Our halls move loaded EUR pallets between storage, assembly lines and dispatch. We need an autonomous mobile transport robot that fetches a pallet from one stand, carries it among people on foot and sets it down on another, with nobody attending.

The pallets follow EN 13698-1 (1,200 x 800 x 144 mm). Our stands are open at the ends and hold a pallet by its two outer bottom boards only, with the boards' undersides 350 mm above the floor. The ledges' own undersides are at 335 mm, and the uprights leave 1,000 mm clear. The robot enters and leaves lengthways.

It must charge itself at our floor chargers, which have two sprung contacts at 80 mm centres and give 30 A at 48 V.

We run the machines ourselves, and our own fitters repair them with hand tools. The battery, drive wheels, sensors and electronics must come out while the top of the machine stays on. Later we may swap the lifting gear for other equipment, which will need power, data and the safety circuit on top.

The robot must suit EN ISO 3691-4, and notice people on every side.

| Target | Value |
|---|---|
| Volume | 500 a year |
| Gross load | 500 kg, centre of mass up to 1.1 m above the floor and 100 mm off centre lengthways |
| Laden speed | at least 1.7 m/s |
| Laden emergency stop from full speed | within 2 m, clean dry floor |
| Circle swept when turning on the spot | at most 1.8 m |
| Lift clear of the stand | at least 20 mm, in at most 5 s |
| Own mass | at most 350 kg |
| Running time | 8 h |
| Floor | 10 mm dips and humps; 25 mm clearance under hard parts |
| Protection | IP21 |

**Design reasoning**

**The space the stand leaves**

Everything but the lifting surface must pass under ledges at 335 mm. The standard pallet has two tunnels, each 227.5 mm wide and 100 mm high, either side of a 145 mm centre block. Their roof is therefore at 450 mm.

A flat platform between the ledges could push only on the centre bottom board, and a load with its centre at 1.1 m would rock on it. Two beams that run inside the tunnels bear under the pallet's cross boards, 372.5 mm apart, so I take those. Each is 162 mm wide, which leaves 32.75 mm a side, and its ends taper to 108 mm as a lead-in. The deck is at 320 mm and its lids at 321.5 mm, 13.5 mm under the ledges. The lowered beams stand at 415 mm, 35 mm under the tunnel roof. A 60 mm stroke takes them to 475 mm, so the pallet rises 25 mm.

**Lifting from inside a shallow beam**

Upright screws would need four synchronised drives and depth below the deck, where the casters and electronics are. I lay one 20 x 5 ball screw along each beam. Its nut pulls a crank through two links, and tie bars push a second, equal crank. Rollers on the cranks raise a folded steel hood.

The foot of the stroke is the worst place. Half the load plus the hood is 2.6 kN on a 75 mm arm, against a pull at 46.5 mm: 2.6 x 75 / 46.5 = 4.2 kN at the nut. A 6 N m gearmotor gives 6.8 kN at 90% efficiency. The nut travels 49 mm at 15 mm/s, so a lift takes 3.3 s. A ball screw runs back under load, so the motor has a brake.

The tie bars are 24 x 12.7 mm and 710 mm long. Each bows at π² x 210,000 x 4,097 / 710² = 16.8 kN, twice the 7.9 kN to which the drive is limited. The thrust bearing holds 28 kN static. Upright rods guide the hood, which only rests on its rollers. Unladen, it therefore closes on a hand with its own weight of about 150 N, not with the screw's force.

Nor can the screw pull a jammed hood down, and a hood left up could push a pallet off its stand. On each motor mount an inductive switch therefore looks up at the hood's roof, which lies 2 mm above it when down, and loses it beyond 4 mm. If the cranks have sunk and the switch sees no roof, the computer halts the robot; a broken lead does the same. A hood stuck at one end only can hide 2 x 1,103 / 391 = 5.6 mm there, against the 35 mm under the tunnel roof.

**Turning in 1.8 m**

With the drive wheels 400 mm behind the middle, the front corners would sweep 2.3 m. At mid-length the circle is 2 x (√(590² + 375²) + 85) = 1,568 mm, and the pallet stays inside it.

Middle wheels fixed to a stiff frame would hang free over a dip. Sprung wheels would have one force for a machine that weighs 300 kg empty and 800 kg laden. So a steel arm on each side joins the drive wheel to the front caster, and the frame rests on the arms' pivots and two rear casters. The wheel load then grows with the payload. A 10 mm dip under a drive wheel swings its arm about 1.5°. The front rubber buffer touches at about 1.6°, the rear one at about 2.2°, and the stop is at 3°.

**Grip against pitching**

The pivot stands 260 mm ahead of the drive axle. Nearer the axle, the wheels grip better but the body tips forward sooner. With the load 100 mm forward, the weight acts 0.205 m behind the pivot and 0.72 m above it, so the rear casters lift at 9.81 x 0.205 / 0.72 = 2.8 m/s². With the pivot at 180 mm that falls to 1.7, below the 2.0 m/s² that the motors can brake with. With it at 350 mm, the wheels would need a friction coefficient of about 0.7 under the brakes.

As placed, the drive wheels carry about 2.7 kN, a third of the laden weight. Both arms turn on one hard-chromed 35 mm shaft in PTFE-lined bushes that need no grease. If one rear caster lifts, the arm on that side bears half the laden body's weight, 3.6 kN. The wheels take it 104 mm outside the sleeve, so the shaft sees 3,600 x 104 / 4,210 = 89 MPa.

**Drive and brakes**

Each 200 mm wheel has a 1.9 N m servo motor and a 20:1 planetary wheel gearbox, which give 1.9 x 20 x 0.95 = 36 N m. Two wheels push with 720 N. Rolling takes about 160 N at a coefficient of 0.02. At 190 rpm the robot does 1.99 m/s. The gearbox's taper roller bearings carry the wheel. Motor, brake and encoder are 185 mm long, so 30 mm remains between the two drives.

The spring brakes hold 3 N m at the motor: 2 x 3 x 20 / 0.1 = 1,200 N, or 1.5 m/s² laden. That stops the robot in 1.3 m plus the reaction time, if the floor gives a friction coefficient of 1,200 / 2,700 = 0.44, and more when it backs with the load toward the rear.

**Frame and deck**

Two upright 6.35 mm plates in S355 run the length of the machine, and the lifts bolt down beside them. The weakest section is the 151 mm left above each motor's arch. With half the body's weight at mid-length, 635 N m / 24,100 mm³ = 26 MPa. Tubes would need added brackets for every unit; laser-cut plates carry holes, slots and seats as cut.

The deck is 7.94 mm aluminium, about 20 kg. In steel it would weigh nearly 40 kg more and use up most of the mass margin. Six M12 threads and six sockets in two compartments serve other top equipment.

**Seeing all round**

One front scanner is blind when the robot backs out of a stand. Two 275° safety scanners on diagonal corners look through a slot round the whole body, 182 to 222 mm above the floor. The hatches are folded inward to form it. Two depth cameras in front look up for overhanging loads, and eight small sensors watch the floor. Stop buttons stand on both long sides.

**A closed bay and its cables**

A pan under the motors and foam collars round the gearboxes close the electronics bay, and two filtered fans blow into it. The battery holds 48 x 40 = 1,920 Wh, or 240 W over 8 h. Two copper pads, 50 mm wide at 80 mm centres, meet the charger. The power loom runs along the left wall and the signal loom along the right. The motor cables pass near the arm's pivot, where they hardly move.

**Making 500 a year**

Frame, brackets, hatches and hoods are laser-cut, and bent where needed; the frame is then welded in a jig and powder coated. Corner covers, beam noses and lids repeat often enough for moulds, so they have draft and even 3 mm walls. Straight rims and crank pedestals are sawn from extrusions. Pins and guide bushes are turned. Motors, gearboxes, casters, ball screws and most electronics are bought.

**Assembly and repair**

The welded frame takes the arms, rear casters, pan, electronics, battery and corners, then the deck, lifts and hatches. Each corner is built on its own plate. It slides off after two screws under a deck lid and its plugs are undone. The 14.5 kg battery slides out to the left. A drive wheel comes off sideways once the side hatch and the sill are unscrewed. The electronics are reached through the end hatches.

**Check against the brief**

- Load: met by calculation in the lift, with 4.2 of 6.8 kN, and against yield in the shaft, 89 of 305 MPa, and frame, 26 of 355 MPa; the shaft's fatigue is still to be worked out. The casters see about 1.6 kN each, or 3.1 kN if one rear caster lifts, and are rated for 400 kg. Braking while backing adds 734 x 1.5 x 0.72 / 0.795 = 1.0 kN to the latter, which passes their 3.9 kN: stronger ones are needed.
- Speed: met, 1.99 m/s.
- Emergency stop: 1.3 m plus reaction, for which only 0.3 s remains, or 0.6 s at 1.7 m/s; to be tested.
- Turning circle: met, 1,568 mm.
- Lift: met, 25 mm in 3.3 s.
- Stand: met on a level floor, with 40 mm a side and 13.5 mm under the ledges. Of that, a 10 mm hump under the rear casters takes up to 12 mm, so the floor there must be measured first.
- Mass: met on an estimate of 301 kg; to be weighed.
- Running time: missed in steady laden driving, where rolling alone takes 160 x 1.99 = 318 W and empties the battery in 6 h; to be tested on real routes. Unless the buyer counts stops at the floor chargers toward the 8 h, the battery must grow before release, which costs mass and room. Rolling alone asks for 318 x 8 = 2,544 Wh, a third more than it holds; what losses and electronics add, and where the larger pack fits, has still to be worked out. The model still has the 1,920 Wh battery.
- Floor: 10 mm dips and humps met, with about 1.5° of the arms' 3°; clearance met on a level floor, 30 mm under the arms; with a drive wheel in a dip it falls to 20 mm, and the buyer must say whether the 25 mm applies there too.
- Charger contacts, fused at 40 A for 30 A, and top connections: met.
- People on every side: met at the slot's height, as each 275° scanner covers two whole sides; lower down, to be tested.
- IP21 and EN ISO 3691-4: to be tested. The hood switches act through the computer, outside the safety circuit; the risk assessment must show whether that is enough.
- Repairs with the top on: met for the battery, drive wheels, control units and all sensors but the lifts' limit and hood switches; missed for those and the drives in the lift motors, as a hood must come off first, though the deck stays: they must move within reach of the hatches, unless the buyer agrees to that; to be tried for the loudspeaker, which sits behind the front electronics tray.

Weak spots still open: the frame stands on four points, so over a single dip or hump one rear caster can lift, which the stronger casters must bear. At 3° the front of the arm meets the frame steel on steel, so a rubber stop must go between them.

One more I don't accept: braking needs a clean, dry floor, and elsewhere the robot may skid into someone. I therefore release it for a route only with a speed and scanner fields set from laden stops measured both ways, with the load 100 mm toward the rear, on that route's worst floor, which costs travel time.

design.py (build123d, millimetres) builds the pieces and their assembly, and ends with product, the parts list, where each made piece names the folder of its shop programs. Its other words: bodies: what moves as one, the first standing still; joins: how the copies of a body hold; joints: a tree, each at 0 in the pose drawn; stops: copies that meet at the end of a range; loops: pins that close a linkage; couples: gears, screws, belts and cables; followers: pushed along until they touch; rolls: how it runs on the floor; order: each copy with the way it comes from, and how far; show: about six seconds of the product at work; along: threaded on before the wire is fixed; carries: the load of its use; yearly: how many are made in a year; spec: the ratings, loads, sizes and flows of such a product; drives: what moves each axis; tools: tool points with their payload; harnesses: wires and cables with their ends, holds and runs, cut to length. Part 1 of 4:

FILE: design.py
"""The front is -x, the left side -y."""
from functools import cache
from math import acos, asin, atan2, cos, degrees, hypot, radians, sin, sqrt, tan

from build123d import *


# ---- Stock: sheet gauges, plate, and their inside bend radii
T2, T23, T25, T3, T5, T6, T8, T10, T13, T16 = 1.9, 2.28, 2.66, 3.04, 4.76, 6.35, 7.94, 9.53, 12.7, 15.88
BEND_R = {T2: 2, T23: 2.5, T25: 3, T5: 5}
SKIN, DRAFT = 3, 1  # wall and draft of the mouldings
PITCH = {3: 0.5, 4: 0.7, 5: 0.8, 6: 1, 8: 1.25, 10: 1.5, 12: 1.75}
TAP_DRILL = {3: 2.5, 4: 3.3, 5: 4.2, 6: 5, 8: 6.8, 10: 8.5, 12: 10.2}
CLEAR = {3: 3.4, 4: 4.5, 5: 5.5, 6: 6.8, 8: 9, 10: 11, 12: 13}
SINK = 2.24  # head of an ISO 10642 screw, in diameters
CLINCH = {4: 5.4, 5: 6.4, 6: 8.7}  # holes for self-clinching nuts
LEAD_IN, RUN, CUT_PLAY = 0.5, 0.04, 0.6
PRESS, BUSH_PRESS = 0.035, 0.08  # steel pins are H7/s6
SMALL_THREAD, POST_THREAD, ROD_THREAD, SHAFT_THREAD = 14, 16, 18, 24  # depths of blind threads
DOWEL_D, DOWEL_TIGHT, DOWEL_SLIP, DOWEL_DEPTH = 6, 5.98, 6.03, 14  # ISO 2338 pins, and their reamed holes
DOWEL_SLOT = 3.5  # from a pin's axis to the floor of its slot


def grid(xs, ys):
    return [(x, y) for x in xs for y in ys]


def both(v, about=0):
    return (about - v, about + v)


def polar(r, angle, about=(0, 0)):
    return (about[0] + r * cos(radians(angle)), about[1] + r * sin(radians(angle)))


def bolt_circle(d, count, start=0):
    return [polar(d / 2, start + k * 360 / count) for k in range(count)]


# ---- Body
LENGTH, WIDTH, DECK_Z = 1350, 920, 320
SKIRT_Z, LEDGE_Z, ROOF_Z, RIM_Z, RIM_TOP = 48, 182, 222, 289, 318
COVER_TOP, FRAME_TOP = RIM_Z - 0.5, DECK_Z - T8
RIM_W, RIM_R, RIM_LIP, RIM_LIP_T, RIM_GAP = 25, 12, 18, 4.5, 0.3
BODY_X, BODY_Y, CORNER_R = LENGTH / 2 - RIM_W, WIDTH / 2 - RIM_W, 60
CORNER = (BODY_X - CORNER_R, BODY_Y - CORNER_R)  # centre of a corner's round, and a scanner's axis
HATCH_IN, STEP, SLOT_DEPTH, SLOT_CUT = 20, 25, 50, 53
HATCH_X, HATCH_Y = BODY_X - HATCH_IN, BODY_Y - HATCH_IN
SLOT_X, SLOT_Y = HATCH_X - SLOT_DEPTH, HATCH_Y - SLOT_DEPTH
SEAM_X, SEAM_Y, SEAM = 390, 220, 2
NOTCH_X, NOTCH_Y = 397, 225  # where the deck steps in between its corners
COVER_LIP, SIDE_HATCH_LIP, END_HATCH_LIP = 22, 32, 19  # a hatch's lip backs onto the frame when it is kicked
CORNER_PLAN = [(SEAM_X - 30, SEAM_Y - 30), (HATCH_X, SEAM_Y - 30), (HATCH_X, SEAM_Y), (BODY_X, SEAM_Y + STEP, 12), (BODY_X, BODY_Y, CORNER_R),
               (SEAM_X + STEP, BODY_Y, 12), (SEAM_X, HATCH_Y), (SEAM_X - 30, HATCH_Y)]
SLOT_PLAN = [(SEAM_X - 18, SEAM_Y - 18), (SLOT_X, SEAM_Y - 18), (SLOT_X, SLOT_Y - SLOT_CUT, 8), (SLOT_X - SLOT_CUT, SLOT_Y, 8), (SEAM_X - 18, SLOT_Y)]
LATCH_X, LATCH_Y, LATCH_Z = 348, 190, 202
STRIP_H, STRIP_T, STRIP_Z, STRIP_END, STRIP_LEAD = 30, 4, 200, 18, 40  # the last two are measured from a latch
STRIP_SOCKET_D, STRIP_SOCKET_L = 14, 8  # on a strip's back
LID_L, LID_W, LID_LIP, LID_T = 135, 82, 4, 1.5
LIDS = grid((-555, 0, 555), both(330)) + grid((-530, 0, 530), [0])
CORNER_RIM_SCREWS = [(470, BODY_Y - RIM_LIP / 2), polar(CORNER_R - RIM_LIP / 2, 45, CORNER), (BODY_X - RIM_LIP / 2, 285)]
TOP_MOUNTS = grid(both(465), both(298)) + grid(both(150), [0])  # M12, for other top modules; plugged
FINGER_W, FINGER_Z = 16, 270  # the notch in the rear hatch
BAFFLE_W, BAFFLE_GAP = 40, 10  # behind it
SIDE_RIM_SCREWS, END_RIM_SCREWS = (-300, 0, 300), both(130)

# ---- Lamps, buttons, scanners and cameras
LAMP_X, LAMP_Y, LAMP_Z, LAMP_W, LAMP_H, LAMP_D, LAMP_R = 515, 273, 258, 32, 60, 12, 7
LAMP_SCREWS, PCB_T = grid([0], both(20)), 1.6
STOP_X, STOP_Z, LEGEND_W, LEGEND_H, LEGEND_T = 447, 260, 42, 54, 1.5
STOP_HOLE, BUTTON_HOLE = 22.3, 16.2  # IEC 60947-5-1 panel holes
BRACKET_IN, BRACKET_Z = 10, ROOF_Z + SKIN
SIDE_BRACKET_SCREWS, END_BRACKET_SCREWS = grid((440, 515), [352]), grid([567], both(32, LAMP_Y))
PANEL_AT, PANEL_ANGLE, PANEL_W = (629, -379), -20, 88
PANEL_BUTTONS, PANEL_KEY = grid((-28, -3, 22), [266]), (10, 244)
SCAN_TOP, SCAN_PLUG_Z, SCAN_BODY_Z, SCAN_FOOT, SCAN_R, SCAN_HOOD_R, SCAN_BACK = 275, 250, 228, 165, 52, 45, 58
SCAN_SCREWS, SCAN_POST_X, SCAN_FEET = [(20, 0), *grid([-44], both(20))], -98, grid([-127], both(18))
LEVEL_L, LEVEL_HEX, LEVEL_PLAY = 10, 2.5, 1.4  # three hollow screws level a scanner by 1.5 degrees each way
PLATE_BACK, PLATE_SCREWS = -138, grid([-83], both(23))  # a corner comes off whole after these two screws, which lie under its deck lid
PLATE_STOPS, ANTENNA_AT = grid([PLATE_BACK - DOWEL_D / 2], (-60, 20)), (502, 310)
RECESS_W, RECESS_H, RECESS_D, RECESS_Z = 320, 100, 52.5, 125
RECESS_SKY, RECESS_BRIDGE, RECESS_SLOT = 42, 7.5, 15.875
RECESS_X = -HATCH_X + T2 + 0.3 + RECESS_D  # back of the camera housing
CAMERA_X, CAMERA_Y, CAMERA_L, CAMERA_W = -602, 36, 90, 25
CAMERA_ANGLE, CAMERA_TILT = 28, 18  # out and up: with 87 degrees of view they see 1.7 m high at 0.95 m ahead
CAMERA_SCREWS, RECESS_SCREWS, CAMERA_FEET = grid([0], both(22.5)), grid(both(140), both(25)), grid([-597], both(75))
BRUSH_X, BRUSH_W, BRUSH_Z, BRUSH_T, BRUSH_SCREWS = -600, 140, 22, 3.5, grid([11], both(52))
SIDE_SENSOR_Y, END_SENSOR_X, SENSOR_Z, SENSOR_DIP = 340, 592, 56, 20  # behind the skirt, above the frame's lower edge
SENSOR_T, SENSOR_SPIGOT, SENSOR_SCREWS = 18, 9, grid(both(10.5), [0])

# ---- Frame
BASE_Z = SKIRT_Z - T5
WALL_Y, WING_X = 205, 395
WALL_OUT, WING_OUT = WALL_Y + T6, WING_X + T6
LEDGE_GAP = 1.2  # a corner's lower cover slides in over its wing, and hangs clear of it
WALL_END, RAIL_Y = SLOT_X - T2 - T5, SLOT_Y - T2 - T5
FLOOR_FROM, FLOOR_TO, ARCH_X, ARCH_TOP = 70, 622, 47, 161
PAN_Z, PAN_FLAT, PAN_END, PAN_SCREWS = 33, 56, 96, grid(both(85), (-170, 0, 170))
COLLAR_T, COLLAR_TOP, COLLAR_GAP = 10, 177, 0.5
HAND_HOLE_AT, HAND_HOLE_L, HAND_HOLE_H, HAND_HOLE_SCREWS = (130, 265), 100, 60, grid(both(58), [-10])
SILL, SILL_Y, SILL_END, SILL_SCREW_Z = 31.75, 404, WING_X - 1, 62
PLATE_TOP = ROOF_Z - SKIN
SHELF_Z = PLATE_TOP - T8 - T5
POST_AT, POST_D = (465, 320), 22
DECK_SCREW_X, LIFT_BOLT_X = both(455), (-560, 222, 560)
LUG_L, LUG_W = 26, 36
LOOM_X, LOOM_Z, GROMMET_HOLE = 450, 246, 40
WING_HOLE, WING_TIE, WALL_TIE, DROP_TIE = (315, 248), (340, 160), (550, 160), (366, 150)
BATTERY_X, BATTERY_Z, BATTERY_L, BATTERY_W, BATTERY_H = 232, 100, 546, 204, 76
BATTERY_LEAD_X, CLAMP_SCREWS, BATTERY_SCREWS = 305, grid(both(42), [22]), grid(both(20), [20])
CLAMP_W, BATTERY_STOP, FLARE, FLARE_ANGLE = 110, 66, 22, 20
PAD_X, PAD_Y, PAD_L, PAD_W, PAD_STUDS, PAD_TERMINAL, INSULATOR_T = -200, 40, 180, 50, both(65), 0, 8
INSULATOR_SCREWS, TERMINAL_D, TERMINAL_L, NUT_M5, RING_T = grid(both(85), both(92)), 10, 15, 4.7, 1

# ---- Running gear
WHEEL_D, WHEEL_W, WHEEL_Y, HUB_D, HUB_DISH, HUB_WEB, HUB_PILOT = 200, 50, 330, 168, 144, 14, 50
AXLE_Z, WHEEL_BOLTS = WHEEL_D / 2, bolt_circle(76, 4, 45)
FELLOE_D, FELLOE_W, TREAD_KEY, TREAD_KEYS = 184, 38, 5, bolt_circle(175, 12)
# The drive wheels carry a third of the weight. With the rated load 1.1 m up, the rear casters stay down to 3.7 m/s2 of braking (2.3 with it 150 mm forward); the drives give 2
PIVOT_X = -260
SHAFT_D, SHAFT_END, SHAFT_CHAMFER, BOGIE_SWING = 34.925, 340, 2, 3  # hard chrome brings the shaft to 35 f7
SLEEVE_BORE = 35.4  # its play is twice what the welding jig leaves the sleeves out of line
SLEEVE_Z = AXLE_Z - (SLEEVE_BORE - SHAFT_D) / 2  # the shaft is clamped against the top of the bores
SLEEVE_FROM, SLEEVE_TO, SET_SCREW_Y, BOSS_D, BOSS_SEAT = 178, 226, 186, 60, 56
BUSH_BORE, BUSH_D, BUSH_L, BUSH_FLANGE, BUSH_COLLAR, END_PLAY, SEAL_CORD = 35.02, 39, 24, 47, 2, 0.5, 3  # ISO 3547 flanged bush, with an O-ring round its flange
BOSS_FROM, BOSS_TO = SLEEVE_TO + END_PLAY + BUSH_COLLAR, SHAFT_END - END_PLAY - BUSH_COLLAR
ARM_Y, ARM_BELLY = 284, 70
GEAR_D, GEAR_L, GEAR_FLANGE, GEAR_RATIO, GEAR_SCREWS = 100, 84, 10, 20, bolt_circle(118, 6)
GEAR_CLAMP, COUPLING_CLAMPS = (13, -70), grid([10], both(11.5))  # clamp screws: off the axis, along it
GEAR_NOSE = WHEEL_Y - HUB_WEB / 2 - ARM_Y  # from the mounting face to the output flange
MOTOR_W, MOTOR_L, BRAKE_L, ENCODER_L, MOTOR_SCREWS = 80, 105, 35, 45, bolt_circle(90, 4, 45)
GEAR_SQUARE, GEAR_SQUARE_R = MOTOR_W + 2, 8
BUFFER_D, BUFFER_H, BUFFER_SQUEEZE, BUFFER_X, BUFFER_Y = 40, 20, 4, (-445, 95), ARM_Y + T16 / 2
ARM_TOP, TAIL_TOP = ((SHELF_Z - BUFFER_H + BUFFER_SQUEEZE - AXLE_Z) * cos(radians(BOGIE_SWING)) - abs(x - PIVOT_X) * sin(radians(BOGIE_SWING)) for x in BUFFER_X)
# Behind the front buffer the arm meets the top of its gate in the wing, with the caster's seat still 7 mm under the scanner
GATE_Z = AXLE_Z + ARM_TOP / cos(radians(BOGIE_SWING)) + (WING_OUT + PIVOT_X) * tan(radians(BOGIE_SWING))
CASTER_X, CASTER_Y, CASTER_H, CASTER_D, CASTER_W, TRAIL = 535, 322, 128, 100, 84, 38
CASTER_PLATE, CASTER_PLATE_T, CASTER_SCREWS = (110, 135), 7, grid(both(40), both(52.5))  # EN 12532 plate, holes 105 x 80

# ---- Lift beams; their centres are those of the tunnels of an EN 13698-1 pallet
BEAM_L, BEAM_W, BEAM_Y, BEAM_TOP, HOOD_Z, STROKE = 1200, 162, 186.25, 415, 324, 60
LUG_HOLE = WALL_Y - BEAM_Y
NOSE_L, NOSE_W, NOSE_DROP, NOSE_BEVEL, NOSE_BLEND = 55, 108, 17, 7, 4
HOOD_END, HOOD_ROOF = BEAM_L / 2 - NOSE_L, BEAM_TOP - T5
GUIDE_X, HOOD_SCREWS = 503, bolt_circle(70, 5, 36)
CHANNEL_W, CHANNEL_TOP, BED_Z = 148, 392, DECK_Z + T5
GUARD_PATH = [(HOOD_END - 3, -CHANNEL_W / 2), (BEAM_L / 2 - 8, 5 - NOSE_W / 2), (BEAM_L / 2 - 8, NOSE_W / 2 - 5), (HOOD_END - 3, CHANNEL_W / 2)]
ROD_D, ROD_Z, CAP_T, CAP_D, CAP_RECESS, CAP_Z = 25.4, 290, 9, 88, 2, HOOD_ROOF - T3
SPACER_L, SPACER_W, SPACER_R, SPACER_X, TONGUE_T = 82, 84, 16, -3, 2.8
GUIDE_D, GUIDE_BORE, GUIDE_WELL, GUIDE_COLLAR = 50, 32, 38, 4
GUIDE_TOP = CAP_Z - CAP_T - GUIDE_COLLAR
CRANK_X, CRANK_Z, LIFT_ARM, PULL_ARM, ROLLER_D, ROLLER_W = (-410, 300), 392, 75, 54, 32, 15
ROLLER_RISE = HOOD_ROOF - ROLLER_D / 2 - CRANK_Z
CRANK_START = degrees(asin(ROLLER_RISE / LIFT_ARM))
CRANK_SWING = degrees(asin((ROLLER_RISE + STROKE) / LIFT_ARM)) - CRANK_START
ROLLER_AT, PIN_AT = polar(LIFT_ARM, CRANK_START), polar(PULL_ARM, -90 - CRANK_SWING / 2)
PIN_D, LINK_PIN_D, CRANK_SHAFT_D, CRANK_BUSH_D, EYE_R, LINER = 12, 14, 15.875, 18.256, 12, 1
CRANK_BUSH_L, TIE_T = 15.875, T13  # the tie bars are pushed: each bears 16 kN before it bows, twice the drive's limit
PIN_BAR, TRUNNION_L, TRUNNION_NECK, TRUNNION_SCREW = 17.462, 12, 10.5, 24.5
CLIP_D, CLIP_T = 10, 1.2  # DIN 6799
PEDESTAL_L, PEDESTAL_W, PEDESTAL_SEAT, PEDESTAL_SCREWS, PEDESTAL_DOWELS = 112, 60, 46, grid(both(46), both(18)), grid(both(46), [0])
SIDE_PLAY, LINK_Y, LINK_L = 0.3, 31, 150
CHEEK_Y = LINK_Y + T6 + SIDE_PLAY
TIE_Y = CHEEK_Y + T10 + SIDE_PLAY
TIE_CLIP_Y, ROLLER_CLIP_Y = TIE_Y + TIE_T + SIDE_PLAY, CHEEK_Y + T10 + ROLLER_W + 0.1
SCREW_H, SCREW_D, SCREW_LEAD, SCREW_FROM = 28, 20, 5, -330
SCREW_Z = BED_Z + SCREW_H
NUT_X = CRANK_X[0] + PIN_AT[0] + sqrt(LINK_L**2 - (SCREW_Z - CRANK_Z - PIN_AT[1]) ** 2)
NUT_TRAVEL = -2 * PIN_AT[0]
NUT_D, NUT_FLANGE, NUT_SCREWS, YOKE_L, YOKE_H = 36, 10, bolt_circle(47, 4, 45), 40, 47.6
MOUNT_X, MOUNT_L, MOUNT_BORE, MOUNT_H, MOUNT_SCREWS = -174, 87, 40, 54, bolt_circle(63, 4, 45)  # the motor's bore and the bearing's seat are cut in line
SUPPORT_BORE, SUPPORT_D, SUPPORT_W, SUPPORT_RING, SUPPORT_NUT = 15, 45, 25, 28, 8  # ZKLN1545 bearing and its lock nut
SUPPORT_NIP = 0.1  # the outer ring stands proud of its seat, so that the cover clamps it
BAR_L, BAR_W, BAR_H, BAR_Y = 264, 12.7, 25.4, 36.5  # two ribs take the screw's pull at its own height, and spread it along the bed
MOUNT_FEET, MOUNT_DOWELS = grid((12, 75), both(BAR_Y)), grid([MOUNT_L / 2], both(BAR_Y))
COUPLING_X, COUPLING_L, KEY_HOLE = -120, 35, 9
LIFT_MOTOR_D, LIFT_MOTOR_L, LIFT_MOTOR_FLANGE = 52, 175, 9
SLIDE_L, SLIDE_W, SLIDE_T, SLIDE_X, SLIDE_SCREWS = 130, 34, 4, -275, grid([-57], both(9))
LIMIT_Y, LIMIT_GAP, LIMIT_SCREWS, LIFT_CABLE_X, LIFT_CABLE_HOLE = 25.5, 1.5, grid(both(6, -4), [-16.5]), 182, 44
LIMITS = [Pos(NUT_X - YOKE_L / 2 - NUT_FLANGE - LIMIT_GAP, -LIMIT_Y), Pos(NUT_X + NUT_TRAVEL + YOKE_L / 2 + LIMIT_GAP, LIMIT_Y) * Rot(0, 0, 180)]
HOOD_SWITCH_AT, HOOD_SWITCH_H, HOOD_SWITCH_SCREWS = (62, -5), 28.5, grid((-30, -16), [0])  # on the motor mount, 2 mm under the lowered hood's roof

# ---- Electrics
# The trays stand upright on the cross members, with their units facing the end hatches; all else stands on the floors behind those hatches
CROSS_TOP, TRAY_W, TRAY_FOOT, TRAY_TOP, TRAY_FLANGE, FLANGE_W = 254, 340, 102, 262, 44, 292
TRAY_X, TRAY_SCREWS = WING_X + T5 + T25, grid(both(160), (110, 243))
BOARD_AT, BOARD_L, BOARD_W, BOARD_LIFT = (-76, 177), 180, 110, 10 - T25
BOARD_SCREWS = grid((-85, 0, 85), both(50))
CAN, REMOTE = ["CANH", "CANL", "GND"], ["REMOTE", "REMOTE_RETURN"]
HEADERS = {  # the power board's connectors, and the net on each pin
    "J1": ["+24V", "GND"],
    "J2": ["+24V_PC", "+24V_NET", "+24V_PLC", "+24V_DRV", *["GND"] * 4],
    **{f"J{k + 2}": ["+24V_LED", f"SIDE{k}", "+24V_LED", f"END{k}", "+24V_LED", f"STRIP{k}", "GND", "+5V_PROX", f"FLANK{k}", "GND", "+5V_PROX", f"FLOOR{k}", "GND"] for k in range(1, 5)},
    "J7": ["HALT", "GND", "+24V_AUX", "HALT_LAMP", "POWER", "GND", "+24V_AUX", "POWER_LAMP", "+24V_AUX", "RESUME_LAMP", *REMOTE],
    "J8": CAN * 4,
    "J9": ["+24V_AUX", "FAN1", "+24V_AUX", "FAN2", "+24V_AUX", "CHARGE"],
    "J10": CAN,
    "J11": ["PAD_TAP", "BUS_TAP"],
    "J12": REMOTE,
}
HEADER_AT = {**dict(zip(("J3", "J5", "J4", "J6"), grid((-61, -21, 21, 61), [-41]))), "J11": (20, 48), "J12": (-76, 38),
             **dict(zip(("J1", "J2", "J9", "J8", "J10", "J7"), grid((-81, -60, -30, 8, 35, 63), [-22])))}
EAR, EAR_T, GRILLE = 12, 3, [(0, 0), *bolt_circle(26, 6), *bolt_circle(52, 12)]
# Two fans blow filtered air into the closed bay. It passes the drive controller, computer, motors and converter, and leaves by slots over the rear caster seats; at all other gaps it flows outward
FAN, FAN_T, FAN_BORE, FAN_AT, FAN_SCREWS, GUARD_T, FILTER_T = 60, 25, 56, (-490, 145), grid(both(25), both(25)), 3, 10
VENT_W, VENT_H, VENTS = 7, 40, grid(range(440, 520, 14), [174])
SERVICE_Z, SERVICE_Y = 258, {"Isolator": -142, "Charge socket": -96, "Brake release switch": -52}
TRUNK_Z, TRUNK_TIES, FLANGE_TIE_X, FLANGE_TIES = 213, (-285, -170, -60, 45, 165, 280), 376, (-135, -45, 45, 135)
FRONT_FLOOR_TIE, REAR_FLOOR_TIES, SHELF_TIES = (-335, -135), [(422, -168), (422, -110), (425, 70), (500, 72)], [(LOOM_X, 256), (418, 305)]
# Top modules plug in at two compartments under the beams
WELL_X, WELL_L, WELL_W, WELL_R, NECK_D, NECK_H, LID_GRIP = 137, 140, 90, 8, 40, 14, 0.9
SOCKET_BAR_X, SOCKET_BAR_H, SOCKET_Z, BAR_TIE_Y = 55, 64, 278, 40
TOP_SOCKETS = [("Power socket", -184), ("Power socket", 120), ("CAN socket", -120), ("CAN socket", 152), ("Safety socket", -152), ("Ethernet socket", 184)]
SOCKET_KINDS = {"Power socket": "M12 power 4", "CAN socket": "M12 5", "Safety socket": "M12 8", "Ethernet socket": "M12 4"}
# Bought units in cases: length, width and height, their screws, their places (x and y on a floor, y and z on a tray)
CASES = {
    "Computer": ((160, 105, 60), grid(both(86), both(35)), [(-72, 172)]),
    "Router": ((130, 80, 34), grid(both(71), [0]), [(87, 184)]),
    "Safety PLC": ((125, 100, 80), grid(both(68.5), [0]), [(92, 174)]),
    "Converter": ((120, 55, 42), grid(both(66), [0]), [(505, 168)]),
    "Contactor": ((44, 55, 65), [(-14, -33.5), (14, 33.5)], grid((584, 530, 476), [10])),
    "Precharge relay": ((50, 36, 30), grid(both(31), [0]), [(565, 112)]),
    "Fuse box": ((110, 130, 56), grid(both(30), both(71)), [(535, -110)]),
    "Loudspeaker": ((70, 70, 36), grid(both(41), [0]), [(-342, 165)]),
    "Drive controller": ((110, 290, 55), grid((-40, 0), both(151)), [(-485, 0)]),
}
ON_TRAY = {"Computer": -1, "Router": -1, "Safety PLC": 1}
UP, DOWN, FORE, AFT, LEFT, RIGHT = (0, 0, 1), (0, 0, -1), (-1, 0, 0), (1, 0, 0), (0, -1, 0), (0, 1, 0)
# Sockets: width and height, or the diameter of the groove round the contacts
SOCKETS = {"RJ45": (14, 13.5), "USB-A": (16.5, 8.5), "USB-C": (12.5, 7), "SB50": (36, 16.5), "Micro-Fit 2x1": (4.4, 7.4), "pluggable 5.08 2": (11, 15.5), "JST ZH 3": (6, 3.4),
           **{f"JST XH {n}": (2.5 * n + 2.8, 6.2) for n in (2, 4)}, **{f"JST PH {n}": (2 * n + 2.3, 5) for n in (2, 4, 6)},
           **{f"pluggable 3.81 {n}": (3.81 * n + 1.4, 11.5) for n in (2, 3, 6, 8, 10, 12, 14)},
           "SMA": 8.5, "M8 3": 11.5, "M12 4": 15.5, "M12 5": 15.5, "M12 8": 15.5, "M12 power 4": 18.5, "M23 6": 28.5}
# Each unit's ports: kind, the middle of the mouth, the way out, the way of the row; screw terminals also give their number and pitch
PORTS = {
    "Computer": {"usb1": ("USB-A", (-62, -52.5, 22), LEFT, AFT), "usb2": ("USB-A", (-38, -52.5, 22), LEFT, AFT), "audio": ("JST XH 2", (-14, -52.5, 22), LEFT, AFT),
                 "can": ("pluggable 3.81 3", (8, -52.5, 22), LEFT, AFT), "lan": ("RJ45", (34, -52.5, 22), LEFT, AFT), "dc": ("pluggable 3.81 2", (60, -52.5, 22), LEFT, AFT)},
    "Router": {"ant1": ("SMA", (-58, -40, 20), LEFT, AFT), **{f"lan{k + 1}": ("RJ45", (-30 + 18 * k, -40, 20), LEFT, AFT) for k in range(5)},
               "dc": ("Micro-Fit 2x1", (-45, -40, 20), LEFT, AFT), "ant2": ("SMA", (58, -40, 20), LEFT, AFT)},
    "Safety PLC": {"lan": ("RJ45", (-22, -50, 20), LEFT, AFT),
                   **{key: (f"pluggable 3.81 {pins}", (x, -50, z), LEFT, AFT) for key, pins, x, z in (
                       ("scan1", 8, 6, 20), ("scan2", 8, 42, 20), ("in", 14, -28, 44), ("out", 12, 31, 44), ("speed1", 6, -13, 66), ("speed2", 6, 15, 66), ("aux", 6, 43, 66))}},
    "Converter": {"in": ("pluggable 5.08 2", (-60, 17, 22), FORE, RIGHT), "out": ("pluggable 5.08 2", (-60, 0, 22), FORE, RIGHT), "remote": ("JST XH 2", (-60, -17, 22), FORE, RIGHT)},
    "Contactor": {"in": ("ferrule", (7, -16, 65), UP, AFT, 1, 14), "out": ("ferrule", (-7, 14, 65), UP, AFT, 1, 14), "coil": ("JST XH 4", (0, 27.5, 28), RIGHT, AFT)},
    "Precharge relay": {"main": ("ferrule", (0, 0, 30), UP, AFT, 2, 6), "coil": ("JST XH 2", (-25, 0, 20), FORE, RIGHT)},
    "Fuse box": {"heavy": ("ferrule", (-55, -42, 16), FORE, RIGHT, 4, 9), "lifts": ("ferrule", (-55, -42, 40), FORE, RIGHT, 4, 6), "battery": ("ferrule", (-55, 0, 16), FORE, RIGHT, 2, 10),
                 "light": ("ferrule", (-55, 40, 16), FORE, RIGHT, 2, 6), "taps": ("JST XH 2", (-55, 40, 44), FORE, RIGHT),
                 "isolator": ("ferrule", (-45, -32, 56), UP, RIGHT, 2, 10), "socket": ("ferrule", (-45, 14, 56), UP, RIGHT, 2, 10), "precharge": ("ferrule", (20, 34, 56), UP, AFT, 2, 6),
                 **{key: ("ferrule", (x, 52, 56), UP, AFT, 1, 9) for key, x in (("charge", -48), ("pads", -34), ("safe", -13), ("second", 6), ("first", 33), ("bus", 48))}},
    "Loudspeaker": {"in": ("JST XH 2", (20, 22, 36), UP, AFT)},
    "Fan": {"dc": ("JST PH 2", (FAN / 2, 18, FAN_T / 2), AFT, RIGHT)},
    "Drive controller": {"dc": ("ferrule", (55, -133, 28), AFT, RIGHT, 2, 10), "io": ("pluggable 3.81 10", (-20, 25, 55), UP, RIGHT),
                         "motor1": ("M23 6", (55, -100, 27), AFT, RIGHT), "encoder1": ("M12 8", (55, -52, 29), AFT, RIGHT),
                         "motor2": ("M23 6", (55, 100, 27), AFT, RIGHT), "encoder2": ("M12 8", (55, 52, 29), AFT, RIGHT)},
    "Battery": {"dc": ("SB50", (BATTERY_LEAD_X - BATTERY_X, -BATTERY_L / 2, 50), LEFT, AFT), "can": ("M12 5", (86, -BATTERY_L / 2, 22), LEFT, AFT)},
    **{unit: {"inner": (kind, (0, 0, -30), DOWN, AFT), "outer": (kind, (0, 0, 8), UP, AFT)} for unit, kind in SOCKET_KINDS.items()},
    "Drive motor": {"power": ("M23 6", (-56, 0, -88), FORE, UP)},
    "Drive encoder": {"signal": ("M12 8", (-46, 0, -11), FORE, UP), "safe": ("M12 8", (-46, 0, -32), FORE, UP)},
    "Lift motor": {"dc": ("M12 power 4", (LIFT_MOTOR_L, -12, 6), AFT, RIGHT), "can": ("M12 5", (LIFT_MOTOR_L, 12, 6), AFT, RIGHT),
                   "limit1": ("M8 3", (LIFT_MOTOR_L - 50, -14, 34), FORE, RIGHT), "limit2": ("M8 3", (LIFT_MOTOR_L - 50, 14, 34), FORE, RIGHT),
                   "hood": ("M8 3", (LIFT_MOTOR_L - 50, 0, 34), FORE, RIGHT)},
    "Scanner": {"safety": ("M12 8", (-SCAN_BACK, -10, SCAN_PLUG_Z), FORE, RIGHT), "lan": ("M12 4", (-SCAN_BACK, 10, SCAN_PLUG_Z), FORE, RIGHT)},
    "Camera": {"usb": ("USB-C", (0, 38, 0), DOWN, AFT)},
    "Proximity sensor": {"signal": ("JST ZH 3", (0, 0, -10), DOWN, AFT)},
    "Side status strip": {"in": ("M8 3", (LATCH_X - STRIP_LEAD, -STRIP_SOCKET_L, 0), LEFT, AFT)},
    "End status strip": {"in": ("M8 3", (LATCH_Y - STRIP_LEAD, -STRIP_SOCKET_L, 0), LEFT, UP)},
    "Stop button": {"contacts": ("JST XH 4", (0, 0, -36), DOWN, AFT)},
    "Push button": {"contacts": ("JST PH 4", (0, 0, -24), DOWN, AFT)},
    "Power button": {"contacts": ("JST PH 6", (0, 0, -24), DOWN, AFT)},
    "Key switch": {"contacts": ("JST PH 2", (0, 0, -24), DOWN, AFT)},
    "Brake release switch": {"contacts": ("JST XH 2", (0, 0, -30), DOWN, AFT)},
    "Isolator": {"main": ("ferrule", (0, 0, -36), DOWN, AFT, 2, 10)},
    "Charge socket": {"main": ("ferrule", (0, 0, -36), DOWN, AFT, 2, 10)},
}


# ======== Sketches and features that several pieces share
ON = (Align.CENTER, Align.CENTER, Align.MIN)


def outline(corners, plane=Plane.XY, inset=0):
    """A polygon of (u, v) or (u, v, radius) corners."""
    with BuildSketch() as s:
        with BuildLine():
            Polyline([c[:2] for c in corners], close=True)
        make_face()
        for u, v, r in (c for c in corners if len(c) == 3):
            fillet(s.vertices().sort_by_distance((u, v, 0))[0], r)
        if inset:
            offset(amount=-inset, kind=Kind.INTERSECTION)
    face = s.sketch.face()
    return plane * (face if face.normal_at().Z > 0 else -face)


def rect(length, width, r=0, at=(0, 0)):
    return [(at[0] + a * length / 2, at[1] + b * width / 2, *([r] if r else [])) for a, b in ((-1, -1), (1, -1), (1, 1), (-1, 1))]


def mirrored(corners):
    """Corners on the +u side, followed by their images."""
    return [*corners, *[(-u, *rest) for u, *rest in reversed(corners)]]


def folded(path, t, plane, r=None):
    """The section of a bent sheet: one face follows the path, and the metal lies to its left."""
    r = r or BEND_R[t]
    ways = [(Vector(b) - Vector(a)).normalized() for a, b in zip(path, path[1:])]
    near, far = [], []
    for point, a, b in zip(path, ways[:1] + ways, ways + ways[-1:]):
        turn, other = a.cross(b).Z, Vector(point) + Vector(UP).cross(a + b) * t / (1 + a.dot(b))
        bent = abs(turn) > 1e-6
        near.append((*point, r + t * (turn > 0)) if bent else point)
        far.append((other.X, other.Y, r + t * (turn < 0)) if bent else (other.X, other.Y))
    return outline(near + far[::-1], plane)


def lever(eyes):
    """The outline that wraps round eyes (u, v, radius), given anticlockwise."""
    with BuildSketch() as s:
        tangents = []
        for a, b in zip(eyes, eyes[1:] + eyes[:1]):
            normal = degrees(atan2(b[1] - a[1], b[0] - a[0]) - acos((a[2] - b[2]) / hypot(b[0] - a[0], b[1] - a[1])))
            tangents += [polar(a[2], normal, a), polar(b[2], normal, b)]
        Polygon(*tangents, align=None)
        for u, v, r in eyes:
            with Locations((u, v)):
                Circle(r)
    return s.sketch


def drafted(sketch, z0, z1, true_at, angle=DRAFT):
    """A prism from z0 to z1 that narrows upward, and has the sketch's size at the height true_at."""
    with BuildPart() as p:
        extrude(Pos(0, 0, z0) * sketch, z1 - z0)
        draft([f for f in p.faces() if abs(f.normal_at().Z) < 0.5], Plane.XY.offset(true_at), angle)
    return p.part


def upright(at, angle):
    """An upright plane through a point of the plan, facing that way; its v is the height."""
    return Plane((*at, 0), x_dir=(*polar(1, angle + 90), 0), z_dir=(*polar(1, angle), 0))


def tab(face, width, z0, z1, t, root, lean=0):
    """Adds a tab that is bent up from a base at z0; its outer side leans back from the upright plane, and its foot reaches root back."""
    section = Plane(face.origin, x_dir=face.z_dir, z_dir=-face.x_dir)
    extrude(folded([(-root, z0), (0, z0), ((z0 - z1) * tan(radians(lean)), z1)], t, section), width / 2, both=True)


def holes(spots, d, plane=Plane.XY, depth=None):
    with Locations(plane), Locations(*spots):
        Hole(d / 2, depth)


def countersinks(spots, size, plane):
    with Locations(plane), Locations(*spots):
        CounterSinkHole(CLEAR[size] / 2, SINK * size / 2, counter_sink_angle=90)


def blind_threads(spots, size, depth, plane):
    """Tapped holes, drilled three pitches deeper than their thread."""
    core, floor = TAP_DRILL[size] / 2, depth + 3 * PITCH[size]
    with BuildPart() as tool:
        revolve(outline([(0, 0), (size / 2, 0), (size / 2, -depth), (core, -depth), (core, -floor), (0, -floor - 0.6 * core)], Plane.XZ), Axis.Z)
    with Locations(plane), Locations(*spots):
        add(tool.part, mode=Mode.SUBTRACT)


def dowel_holes(spots, plane):
    """A reamed hole for the first pin; the second lies in a slot that runs out to the side, so their distance needn't match."""
    with BuildPart() as tool:
        revolve(outline([(0, 0), (DOWEL_SLIP / 2, 0), (DOWEL_SLIP / 2, -DOWEL_DEPTH), (0, -DOWEL_DEPTH - 0.3 * DOWEL_D)], Plane.XZ), Axis.Z)
    with Locations(plane), Locations(spots[0]):
        add(tool.part, mode=Mode.SUBTRACT)
    with BuildSketch(Plane(plane.from_local_coords(spots[1]), x_dir=plane.z_dir, z_dir=plane.x_dir).offset(-DOWEL_SLOT)) as slot:
        SlotOverall(2 * DOWEL_DEPTH, DOWEL_SLIP)
    extrude(slot.sketch, 20, mode=Mode.SUBTRACT)


def window(corners, plane=Plane.XY, depth=20):
    extrude(outline(corners, plane), depth, both=True, mode=Mode.SUBTRACT)


def disc(d, z0, z1, plane=Plane.XY, mode=Mode.ADD):
    with Locations(plane.offset(z0)):
        Cylinder(d / 2, z1 - z0, align=ON, mode=mode)


def block(corners, z0, z1, plane=Plane.XY, mode=Mode.ADD):
    extrude(outline(corners, plane.offset(z0)), z1 - z0, mode=mode)


def lead_ins(p, rims, size=LEAD_IN):
    """Chamfers the circular edges (diameter, z) of a round piece."""
    circles = p.edges().filter_by(GeomType.CIRCLE)
    chamfer([e for e in circles for d, z in rims if abs(2 * e.radius - d) < 0.005 and abs(e.arc_center.Z - z) < 0.005], size)


def sockets(unit):
    for kind, at, out, row, *terminals in PORTS[unit].values():
        mouth = Plane(at, x_dir=row, z_dir=out)
        if terminals:
            count, pitch = terminals
            holes([((k - (count - 1) / 2) * pitch, 0) for k in range(count)], min(pitch - 2, 7), mouth, 2)
        elif isinstance(size := SOCKETS[kind], tuple):
            block(rect(*size), -2.5, 0, mouth, Mode.SUBTRACT)
        else:
            disc(size, -6, 0, mouth, Mode.SUBTRACT)
            disc(size - 4, -6, 0, mouth)


BELOW = Plane((0, 0, 0), x_dir=AFT, z_dir=DOWN)
SCANNER_FRAME = Pos(*CORNER) * Rot(0, 0, 45)


def in_plan(frame, spots):
    return [tuple((frame * Pos(*s)).position)[:2] for s in spots]


def sensor_seat(at, outward, plane):
    holes([(at, SENSOR_Z)], SENSOR_SPIGOT + CUT_PLAY, plane)
    holes(in_plan(Pos(at, SENSOR_Z) * Rot(0, 0, -outward * SENSOR_DIP), SENSOR_SCREWS), 3, plane)


def all_corners(spots):
    return [(a * x, b * y) for a, b in grid(both(1), both(1)) for x, y in spots]


# ======== Skin
def make_deck():
    quarter = [(BODY_X - STEP, NOTCH_Y), (BODY_X, NOTCH_Y + STEP), (BODY_X, BODY_Y, CORNER_R), (NOTCH_X + STEP, BODY_Y), (NOTCH_X, BODY_Y - STEP)]
    rim_screws = all_corners(CORNER_RIM_SCREWS) + grid(SIDE_RIM_SCREWS, both(BODY_Y - STEP - RIM_LIP / 2)) + grid(both(BODY_X - STEP - RIM_LIP / 2), END_RIM_SCREWS)
    with BuildPart() as p:
        with BuildSketch():
            add(outline(mirrored([(x, -y, *r) for x, y, *r in reversed(quarter)] + quarter)))
            with Locations(*LIDS):
                RectangleRounded(LID_L - 2 * LID_LIP, LID_W - 2 * LID_LIP, 5, mode=Mode.SUBTRACT)
            with Locations(*grid([WELL_X], both(BEAM_Y))):  # the top compartments
                RectangleRounded(WELL_L, WELL_W, WELL_R, mode=Mode.SUBTRACT)
        extrude(amount=T8)
        holes(grid(both(GUIDE_X), both(BEAM_Y)), 50)  # for the guide rods; the channels are bedded on sealant round these and their screws
        holes(grid(LIFT_BOLT_X, both(BEAM_Y)), CLEAR[10])
        holes(rim_screws, 5)
        holes(TOP_MOUNTS, 12)
        countersinks(all_corners([POST_AT]) + grid(DECK_SCREW_X, both(BEAM_Y)), 8, Plane.XY.offset(T8))
    return p.part


def make_deck_lid():
    plug = rect(LID_L - 2 * LID_LIP + LID_GRIP, LID_W - 2 * LID_LIP + LID_GRIP, 5)  # grips in the deck's opening
    with BuildPart() as p:
        add(drafted(outline(plug), -7, 0, -1, -DRAFT))
        add(drafted(outline(plug, inset=SKIN), -7, LID_T - SKIN, 0), mode=Mode.SUBTRACT)
        block(rect(LID_L, LID_W, 7), 0, LID_T)
        chamfer(p.edges().group_by(Axis.Z)[-1], 0.7)
    return p.part


def make_compartment_lid():
    """Seals a top compartment, flush with the deck; the lift's leads go in by a neck that stands up inside the beam."""
    plug, lean = rect(WELL_L + LID_GRIP, WELL_W + LID_GRIP, WELL_R), NECK_H * tan(radians(DRAFT))
    with BuildPart() as p:
        add(drafted(outline(plug), -T8, 0, 0, -DRAFT))
        add(drafted(outline(plug, inset=SKIN), -T8, -SKIN, 0), mode=Mode.SUBTRACT)
        chamfer(p.faces().sort_by(Axis.Z)[0].outer_wire().edges(), LEAD_IN)
        with Locations((LIFT_CABLE_X - WELL_X, 0)):
            Cone(NECK_D / 2, NECK_D / 2 - lean, NECK_H, align=ON)
            Hole(NECK_D / 2 - SKIN)
            Cone(NECK_D / 2 - SKIN, NECK_D / 2 - SKIN + lean, NECK_H, align=ON, mode=Mode.SUBTRACT)
        fillet(p.edges().group_by(Axis.Z)[-1], 1)
    return p.part


def rim_band(section, inset):
    """A section (out from the deck's edge, height) led round a corner, with both ends cut on the slant."""
    shape = [(u + CORNER_R, *rest) for u, *rest in section]
    ends = [(BODY_X - 3 * STEP, NOTCH_Y - 2 * STEP), (BODY_X + 2 * STEP, NOTCH_Y + 3 * STEP), (BODY_X + 2 * STEP, BODY_Y + 2 * STEP),
            (NOTCH_X + 3 * STEP, BODY_Y + 2 * STEP), (NOTCH_X - 2 * STEP, BODY_Y - 3 * STEP)]
    with BuildPart() as p:
        start = outline(shape, Plane((*CORNER, 0), x_dir=AFT, z_dir=LEFT))
        extrude(start, 250)
        revolve(start, Axis((*CORNER, 0), UP), 90)
        extrude(outline(shape, Plane((*CORNER, 0), x_dir=RIGHT, z_dir=AFT)), -250)
        add(drafted(outline(ends, inset=inset + 0.6), RIM_Z - 5, DECK_Z, RIM_Z), mode=Mode.INTERSECT)
    return p.part


def rim_hollow():
    return rim_band([(RIM_GAP + SKIN, RIM_Z - 1), (RIM_W - SKIN, RIM_Z - 1), (RIM_W - SKIN - 0.6, RIM_TOP - SKIN, RIM_R - SKIN), (RIM_GAP + SKIN + 0.6, RIM_TOP - SKIN, 1.5)], SKIN)


@cache
def make_corner_rim_a():
    with BuildPart() as p:
        add(rim_band([(RIM_GAP + 0.5, RIM_Z), (RIM_W, RIM_Z), (RIM_W - 0.6, RIM_TOP, RIM_R), (RIM_GAP + 0.2, RIM_TOP), (RIM_GAP, FRAME_TOP),
                      (-RIM_LIP, FRAME_TOP), (-RIM_LIP, FRAME_TOP - RIM_LIP_T), (RIM_GAP, FRAME_TOP - RIM_LIP_T)], 0))
        add(rim_hollow(), mode=Mode.SUBTRACT)
        holes(CORNER_RIM_SCREWS, CLEAR[5], Plane.XY.offset(FRAME_TOP))
    return p.part


def other_hand(part):
    with BuildPart() as p:
        add(part)
        mirror(about=Plane.XZ, mode=Mode.REPLACE)
    return p.part


def make_corner_rim_b():
    return other_hand(make_corner_rim_a())


RIM_SECTION = [(RIM_GAP, RIM_Z), (RIM_W, RIM_Z, 2), (RIM_W, RIM_TOP, RIM_R), (RIM_GAP, RIM_TOP), (RIM_GAP, FRAME_TOP),
               (-RIM_LIP, FRAME_TOP), (-RIM_LIP, FRAME_TOP - RIM_LIP_T), (RIM_GAP, FRAME_TOP - RIM_LIP_T, 1.5)]
RIM_VOID = [(RIM_GAP + SKIN, RIM_Z + SKIN, 1.5), (RIM_W - SKIN, RIM_Z + SKIN, 1.5), (RIM_W - SKIN, RIM_TOP - SKIN, RIM_R - SKIN), (RIM_GAP + SKIN, RIM_TOP - SKIN, 1.5)]


def straight_rim(notch, screws):
    """A hollow profile, mitred into the deck's notch."""
    half = notch - 2 * RIM_GAP
    with BuildPart() as p:
        extrude(outline(RIM_SECTION, Plane.YZ), half + RIM_W, both=True)
        window(RIM_VOID, Plane.YZ, half + RIM_W)
        block(mirrored([(half - 30, -30), (half + 30, 30)]), RIM_Z, RIM_TOP, mode=Mode.INTERSECT)
        holes(grid(screws, [-RIM_LIP / 2]), 6, Plane.XY.offset(FRAME_TOP))
    return p.part


def make_side_rim():
    return straight_rim(NOTCH_X, SIDE_RIM_SCREWS)


def make_end_rim():
    return straight_rim(NOTCH_Y, END_RIM_SCREWS)


def trim_corner(scanner):
    """Ends a corner cover at its seams, and opens it for the frame, its screws and a scanner's hood."""
    lip_x, lip_y, past_wing = SLOT_X - COVER_LIP, SLOT_Y - COVER_LIP, WING_OUT + 8
    seams = [(SEAM_X + SEAM / 2, SEAM_Y + SEAM / 2), (LENGTH, SEAM_Y + SEAM / 2), (LENGTH, WIDTH), (SEAM_X + SEAM / 2, WIDTH)]
    block(seams, 0, DECK_Z, mode=Mode.INTERSECT)
    window([(0, 0), (lip_x, 0), (lip_x, lip_y - 30, 5), (lip_x - 30, lip_y, 5), (past_wing, lip_y, 3), (past_wing, SLOT_Y - 4, 2), (0, SLOT_Y - 4)], Plane.XY.offset(ROOF_Z), 6)
    holes(SIDE_BRACKET_SCREWS + END_BRACKET_SCREWS, CLEAR[5], Plane.XY.offset(ROOF_Z), 6)
    if scanner:
        holes([CORNER], 2 * SCAN_HOOD_R + 4, Plane.XY.offset(LATCH_Z), 30)


@cache
def lower_body(inset):
    with BuildPart() as p:
        add(drafted(outline(CORNER_PLAN, inset=inset), SKIRT_Z - inset, LEDGE_Z - inset, (SKIRT_Z + LEDGE_Z) / 2))
        fillet(p.edges().group_by(Axis.Z)[-1], SKIN + 1 - inset)
        add(drafted(outline(SLOT_PLAN, inset=inset), LEDGE_Z - 10, ROOF_Z - inset, ROOF_Z))
    return p.part


def lower_corner(scanner):
    with BuildPart() as p:
        add(lower_body(0))
        add(lower_body(SKIN), mode=Mode.SUBTRACT)
        trim_corner(scanner)
    return p.part


def make_lower_scanner_cover():
    return lower_corner(True)


def make_lower_plain_cover():
    return other_hand(lower_corner(False))


@cache
def upper_body(inset):
    with BuildPart() as p:
        add(drafted(outline(CORNER_PLAN, inset=inset), ROOF_Z + inset, COVER_TOP + inset, COVER_TOP, -DRAFT))
        fillet(p.edges().group_by(Axis.Z)[0], SKIN + 1 - inset)
    return p.part


def notch(face, width, bottom, r, depth=8):
    """Cuts a notch that is open at the top of a cover."""
    window(mirrored([(width / 2 + 0.3, bottom - 0.3, r), (width / 2 + 1.3, COVER_TOP + 1)]), face, depth)


def upper_corner(scanner=False, panel=False):
    with BuildPart() as p:
        add(upper_body(0))
        add(upper_body(SKIN), mode=Mode.SUBTRACT)
        trim_corner(scanner)
        for face in (upright((LAMP_X, BODY_Y), 90), upright((BODY_X, LAMP_Y), 0)):
            notch(face, LAMP_W, LAMP_Z - LAMP_H / 2, LAMP_R)
        notch(upright((STOP_X, BODY_Y), 90), LEGEND_W, STOP_Z - LEGEND_H / 2, 6)
        if panel:
            notch(upright((PANEL_AT[0], -PANEL_AT[1]), -PANEL_ANGLE), PANEL_W - 8, BRACKET_Z + 5, 6, 25)
    return p.part


def make_upper_scanner_cover():
    return upper_corner(scanner=True)


def make_upper_plain_cover():
    return other_hand(upper_corner())


def make_upper_panel_cover():
    return other_hand(upper_corner(panel=True))


def hatch(seam, latch, lip):
    """One sheet, folded in to make the scan slot; its lip rests on the frame."""
    path = [(-lip, SKIRT_Z), (0, SKIRT_Z), (0, LEDGE_Z), (-SLOT_DEPTH, LEDGE_Z), (-SLOT_DEPTH, ROOF_Z), (0, ROOF_Z), (0, COVER_TOP - 0.5)]
    with BuildPart() as p:
        extrude(folded(path, T2, Plane.YZ), seam - SEAM / 2, both=True)
        holes(grid(both(latch), [LATCH_Z]), 7, Plane.XZ)
        holes([(latch - STRIP_LEAD, STRIP_Z)], STRIP_SOCKET_D + 1, Plane.XZ)
    return p.part


def make_side_hatch():
    return hatch(SEAM_X, LATCH_X, SIDE_HATCH_LIP)


def front_hatch_folded():
    with BuildPart() as p:
        add(hatch(SEAM_Y, LATCH_Y, END_HATCH_LIP))
        window(mirrored([(RECESS_W / 2, RECESS_Z - RECESS_H / 2 + 2, 5), (RECESS_W / 2, LEDGE_Z - RECESS_BRIDGE)]), Plane.XZ, 5)
    return p.part


def make_front_hatch():
    """The cameras' window runs on through the ledge, so that they can look up."""
    with BuildPart() as p:
        add(front_hatch_folded())
        with BuildSketch(Plane.XZ), Locations((0, LEDGE_Z - RECESS_BRIDGE / 2)):
            SlotOverall(RECESS_W + 2, RECESS_SLOT)
        extrude(amount=RECESS_SKY, mode=Mode.SUBTRACT)
    return p.part


def make_rear_hatch():
    with BuildPart() as p:
        add(hatch(SEAM_Y, LATCH_Y, END_HATCH_LIP))
        notch(Plane.XZ, FINGER_W, FINGER_Z, FINGER_W / 2)
    return p.part


RECESS = Plane((RECESS_X, 0, RECESS_Z), x_dir=LEFT, z_dir=FORE)


def camera_face(side):
    """The plane of a camera's front, facing the way it looks."""
    return Plane(upright((CAMERA_X, side * CAMERA_Y), 180 - side * CAMERA_ANGLE).location * Pos(0, RECESS_Z) * Rot(-CAMERA_TILT, 0, 0))


def recess_top(drop, slope):
    return Plane((0, LEDGE_Z - T2 - RECESS_Z - drop, 0), x_dir=AFT, z_dir=(0, 1, -tan(radians(slope))))


@cache
def recess_body(inset):
    """The camera recess, mouth up, with a prow whose two faces look out to the sides and upward."""
    wall = SKIN - inset
    with BuildPart() as prow:
        block(rect(RECESS_W, 2 * RECESS_H), -1, RECESS_D - 2 - wall)
        for face in [Plane(RECESS.location.inverse() * camera_face(side).location).offset(inset + 0.5) for side in both(1)] + [recess_top(3.5 + wall, -DRAFT)]:
            split(bisect_by=face, keep=Keep.BOTTOM)
    with BuildPart() as p:
        add(drafted(outline(rect(RECESS_W + 2 * SKIN, RECESS_H + 2 * SKIN + 30, 9, (0, 15)), inset=inset), inset, RECESS_D + inset, RECESS_D, -DRAFT))
        add(prow.part, mode=Mode.SUBTRACT)
    return p.part

def make_camera_housing():
    with BuildPart() as p:
        add(recess_body(0))
        add(recess_body(SKIN), mode=Mode.SUBTRACT)
        split(bisect_by=recess_top(2.4, DRAFT), keep=Keep.BOTTOM)
        for side in both(1):
            ends = in_plan(RECESS.location.inverse() * camera_face(side).offset(2).location, grid([0], both(32)))
            extrude(lever([(*spot, 9) for spot in ends]), RECESS_D, mode=Mode.SUBTRACT)
        holes(RECESS_SCREWS, CLEAR[4])
    return p.part


def make_lamp_lens():
    face = rect(LAMP_W, LAMP_H, LAMP_R)
    with BuildPart() as p:
        add(drafted(outline(face), 0, LAMP_D, 0))
        fillet(p.edges().group_by(Axis.Z)[-1], 2)
        add(drafted(outline(face, inset=2), 0, LAMP_D - 2, 0), mode=Mode.SUBTRACT)
        with Locations(Plane.XY.offset(PCB_T)), Locations(*LAMP_SCREWS):  # bosses that clamp the board
            Cone(2.9, 3.1, LAMP_D - 2 - PCB_T, align=ON)
            Cone(1.25, 1.15, LAMP_D - 2.5 - PCB_T, align=ON, mode=Mode.SUBTRACT)
    return p.part


def make_lamp_board():
    with BuildPart() as p:
        block(rect(LAMP_W - 6, LAMP_H - 6, 4), 0, PCB_T)
        holes(LAMP_SCREWS, 3.2)
    return p.part


# ======== Brackets behind the skin
SIDE_LAMP_FACE, END_LAMP_FACE = upright((LAMP_X, BODY_Y - BRACKET_IN), 90), upright((BODY_X - BRACKET_IN, 0), 0)
STOP_FACE, PANEL_FACE = upright((STOP_X, BODY_Y - BRACKET_IN), 90), upright((PANEL_AT[0], PANEL_AT[1] + LAMP_Y), PANEL_ANGLE)


def lamp_seat(face):
    window(rect(20, 28, 3, (0, LAMP_Z)), face, 3)
    holes([(u, LAMP_Z + v) for u, v in LAMP_SCREWS], 3.2, face, 3)


@cache
def make_side_bracket_a():
    x0, x1 = STOP_X - LEGEND_W / 2 - 3, LAMP_X + LAMP_W / 2 + 4
    with BuildPart() as p:
        tab(upright(((x0 + x1) / 2, BODY_Y - BRACKET_IN), 90), x1 - x0, BRACKET_Z, COVER_TOP, T23, BODY_Y - BRACKET_IN - SLOT_Y + COVER_LIP)
        lamp_seat(SIDE_LAMP_FACE)
        holes([(0, STOP_Z)], STOP_HOLE, STOP_FACE, 3)
        holes(SIDE_BRACKET_SCREWS, CLEAR[5], Plane.XY.offset(BRACKET_Z))
    return p.part


def make_side_bracket_b():
    return other_hand(make_side_bracket_a())


@cache
def make_end_bracket():
    back, front = SLOT_X - COVER_LIP, BODY_X - BRACKET_IN - 10
    with BuildPart() as p:
        block([(back, -41, 3), (back + 20, -41, 5), (front, -21), (front, 21), (back + 20, 41, 5), (back, 41, 3)], BRACKET_Z, BRACKET_Z + T23)
        tab(END_LAMP_FACE, 42, BRACKET_Z, COVER_TOP, T23, 10)
        lamp_seat(END_LAMP_FACE)
        holes([(x, y - LAMP_Y) for x, y in END_BRACKET_SCREWS], CLEAR[5], Plane.XY.offset(BRACKET_Z))
    return p.part


def make_panel_bracket():
    back = SLOT_X - COVER_LIP + 16
    roots = [tuple(PANEL_FACE.from_local_coords((u, 0, -10)))[:2] for u in both(PANEL_W / 2)]
    with BuildPart() as p:
        add(make_end_bracket())
        block([(back, 0), (back, roots[0][1] + 10, 8), *roots, (back + 44, -45), (back + 44, 0)], BRACKET_Z, BRACKET_Z + T23)
        tab(PANEL_FACE, PANEL_W, BRACKET_Z, COVER_TOP, T23, 10)
        holes([*PANEL_BUTTONS, PANEL_KEY], BUTTON_HOLE, PANEL_FACE, 3)
    return p.part


def make_scanner_bracket():
    top = SCAN_TOP + LEVEL_PLAY
    with BuildPart() as p:
        extrude(folded([(PLATE_BACK + 1, PLATE_TOP), (SCAN_POST_X, PLATE_TOP), (SCAN_POST_X, top), (30, top)], T5, Plane.XZ), 33, both=True)
        window(rect(42, 22, 8, (0, SCAN_PLUG_Z)), Plane.YZ.offset(SCAN_POST_X), 8)
        holes(SCAN_SCREWS, 8, Plane.XY.offset(top))
        holes(PLATE_SCREWS, KEY_HOLE, Plane.XY.offset(top))
        holes(SCAN_FEET, 6, Plane.XY.offset(PLATE_TOP))
    return p.part


def make_corner_plate():
    """Carries a corner's covers, lamps and scanner; it slides in along the diagonal, against two pins."""
    x, y, tip = SLOT_X - 5, SLOT_Y - 5, WING_OUT + 11
    back = in_plan(SCANNER_FRAME, [(-87, 35), (PLATE_BACK, 35), (PLATE_BACK, -78)])
    with BuildPart() as p:
        block([(tip, y, 4), (tip, back[0][1], 4), (*back[0], 4), (*back[1], 4), back[2], (x, back[2][1], 4), (x, y - SLOT_CUT + 2, 5), (x - SLOT_CUT + 2, y, 5)], -T8 / 2, T8 / 2)
        holes(SIDE_BRACKET_SCREWS + END_BRACKET_SCREWS, 5)
        holes(in_plan(SCANNER_FRAME, PLATE_SCREWS), CLEAR[8])
        countersinks([(u, -v) for u, v in in_plan(SCANNER_FRAME, SCAN_FEET)], 6, BELOW.offset(T8 / 2))
        holes([ANTENNA_AT], 6)
    return p.part


def make_camera_bracket():
    with BuildPart() as p:
        block(rect(17, 2 * RECESS_SCREWS[-1][0] + 30, 0, (RECESS_X + 23.5, 0)), SKIRT_Z, SKIRT_Z + T25)
        block(rect(20, 30, 0, (RECESS_X + 10, 0)), SKIRT_Z, SKIRT_Z + T25)
        for side, (x, y) in zip(both(1), CAMERA_FEET):
            block(rect(60, 34, 4, (x + 18, y)), SKIRT_Z, SKIRT_Z + T25)
            post, back = upright((RECESS_X, side * RECESS_SCREWS[-1][0]), 180), camera_face(side).offset(-CAMERA_W)
            tab(post, 30, SKIRT_Z, RECESS_Z + 35, T25, 18)
            holes([(0, RECESS_Z + v) for u, v in RECESS_SCREWS[:2]], CLINCH[4], post, 4)
            heel = back.origin + back.y_dir * (SKIRT_Z - back.origin.Z) / back.y_dir.Z
            tab(upright((heel.X, heel.Y), 180 - side * CAMERA_ANGLE), 22, SKIRT_Z, back.origin.Z + 28, T25, 54, CAMERA_TILT)
            holes(CAMERA_SCREWS, CLEAR[3], back, 4)
        holes(CAMERA_FEET, CLEAR[5], Plane.XY.offset(SKIRT_Z), 5)
    return p.part


# ======== Welded frame
def tie_slots(spots, across, plane=Plane.XY):
    """Two slots with a bar between them, for a cable tie."""
    for x, y in spots:
        for s in both(7):
            window(rect(7, 7, 1, (x + s, y) if across == "x" else (x, y + s)), plane, 6)


def make_main_wall():
    well = both(GUIDE_WELL / 2 + 3, GUIDE_X)
    arch = [(ARCH_X, ARCH_TOP, 12), (ARCH_X, PAN_Z - T2, 3), (FLOOR_FROM - 5, PAN_Z - T2), (FLOOR_FROM + 15, BASE_Z)]  # its feet close the ends of the belly pan
    # Each end follows its hatch, and parts the bay from the caster's well; the notch lets a guide rod's washer pass
    end = [(FLOOR_TO - 12, BASE_Z), (FLOOR_TO - 12, SKIRT_Z + 5), (HATCH_X - 5, SKIRT_Z + 5, 3), (HATCH_X - 5, LEDGE_Z - 4, 3), (SLOT_X - 3, LEDGE_Z - 4, 3),
           (SLOT_X - 3, ROOF_Z + 4, 3), (FLOOR_TO, ROOF_Z + 4, 3), (FLOOR_TO, FRAME_TOP - 10, 3), (FLOOR_TO - 20, FRAME_TOP - 10, 3), (FLOOR_TO - 20, FRAME_TOP)]
    notch = [(well[1], FRAME_TOP), (well[1], ROD_Z - 12, 6), (well[0], ROD_Z - 12, 6), (well[0], FRAME_TOP)]
    with BuildPart() as p:
        block(mirrored([*arch, *end, *notch]), -T6 / 2, T6 / 2, Plane.XZ)
        window(rect(BATTERY_W + 2 + 2 * T25 + 0.4, BATTERY_H + T25 + 2, 3, (BATTERY_X, BATTERY_Z + (BATTERY_H - T25) / 2 + 1)), Plane.XZ)
        window(rect(HAND_HOLE_L, HAND_HOLE_H, 20, HAND_HOLE_AT), Plane.XZ)  # at the top sockets
        for at in VENTS:
            window(rect(VENT_W, VENT_H, 3, at), Plane.XZ)
        holes([(PIVOT_X, SLEEVE_Z)], BOSS_SEAT + CUT_PLAY, Plane.XZ)
        holes([FAN_AT], FAN_BORE, Plane.XZ)
        holes(in_plan(Pos(*FAN_AT), FAN_SCREWS) + in_plan(Pos(*HAND_HOLE_AT), HAND_HOLE_SCREWS), 4, Plane.XZ)
        for s in both(1):
            sensor_seat(s * END_SENSOR_X, s, Plane.XZ)
        tie_slots(mirrored([WALL_TIE, DROP_TIE]), "x", Plane.XZ)
        tie_slots(grid(TRUNK_TIES, [TRUNK_Z]), "y", Plane.XZ)
        holes(grid((*both(LOOM_X), BATTERY_LEAD_X + 10), [LOOM_Z]), GROMMET_HOLE, Plane.XZ)
    return p.part


def make_notch_plate():
    """Closes a main wall's notch beside a guide rod."""
    with BuildPart() as p:
        block(mirrored([(GUIDE_WELL / 2 + 10, ROD_Z - 19, 4), (GUIDE_WELL / 2 + 10, FRAME_TOP - 1)]), -T3, 0, Plane.XZ)
    return p.part
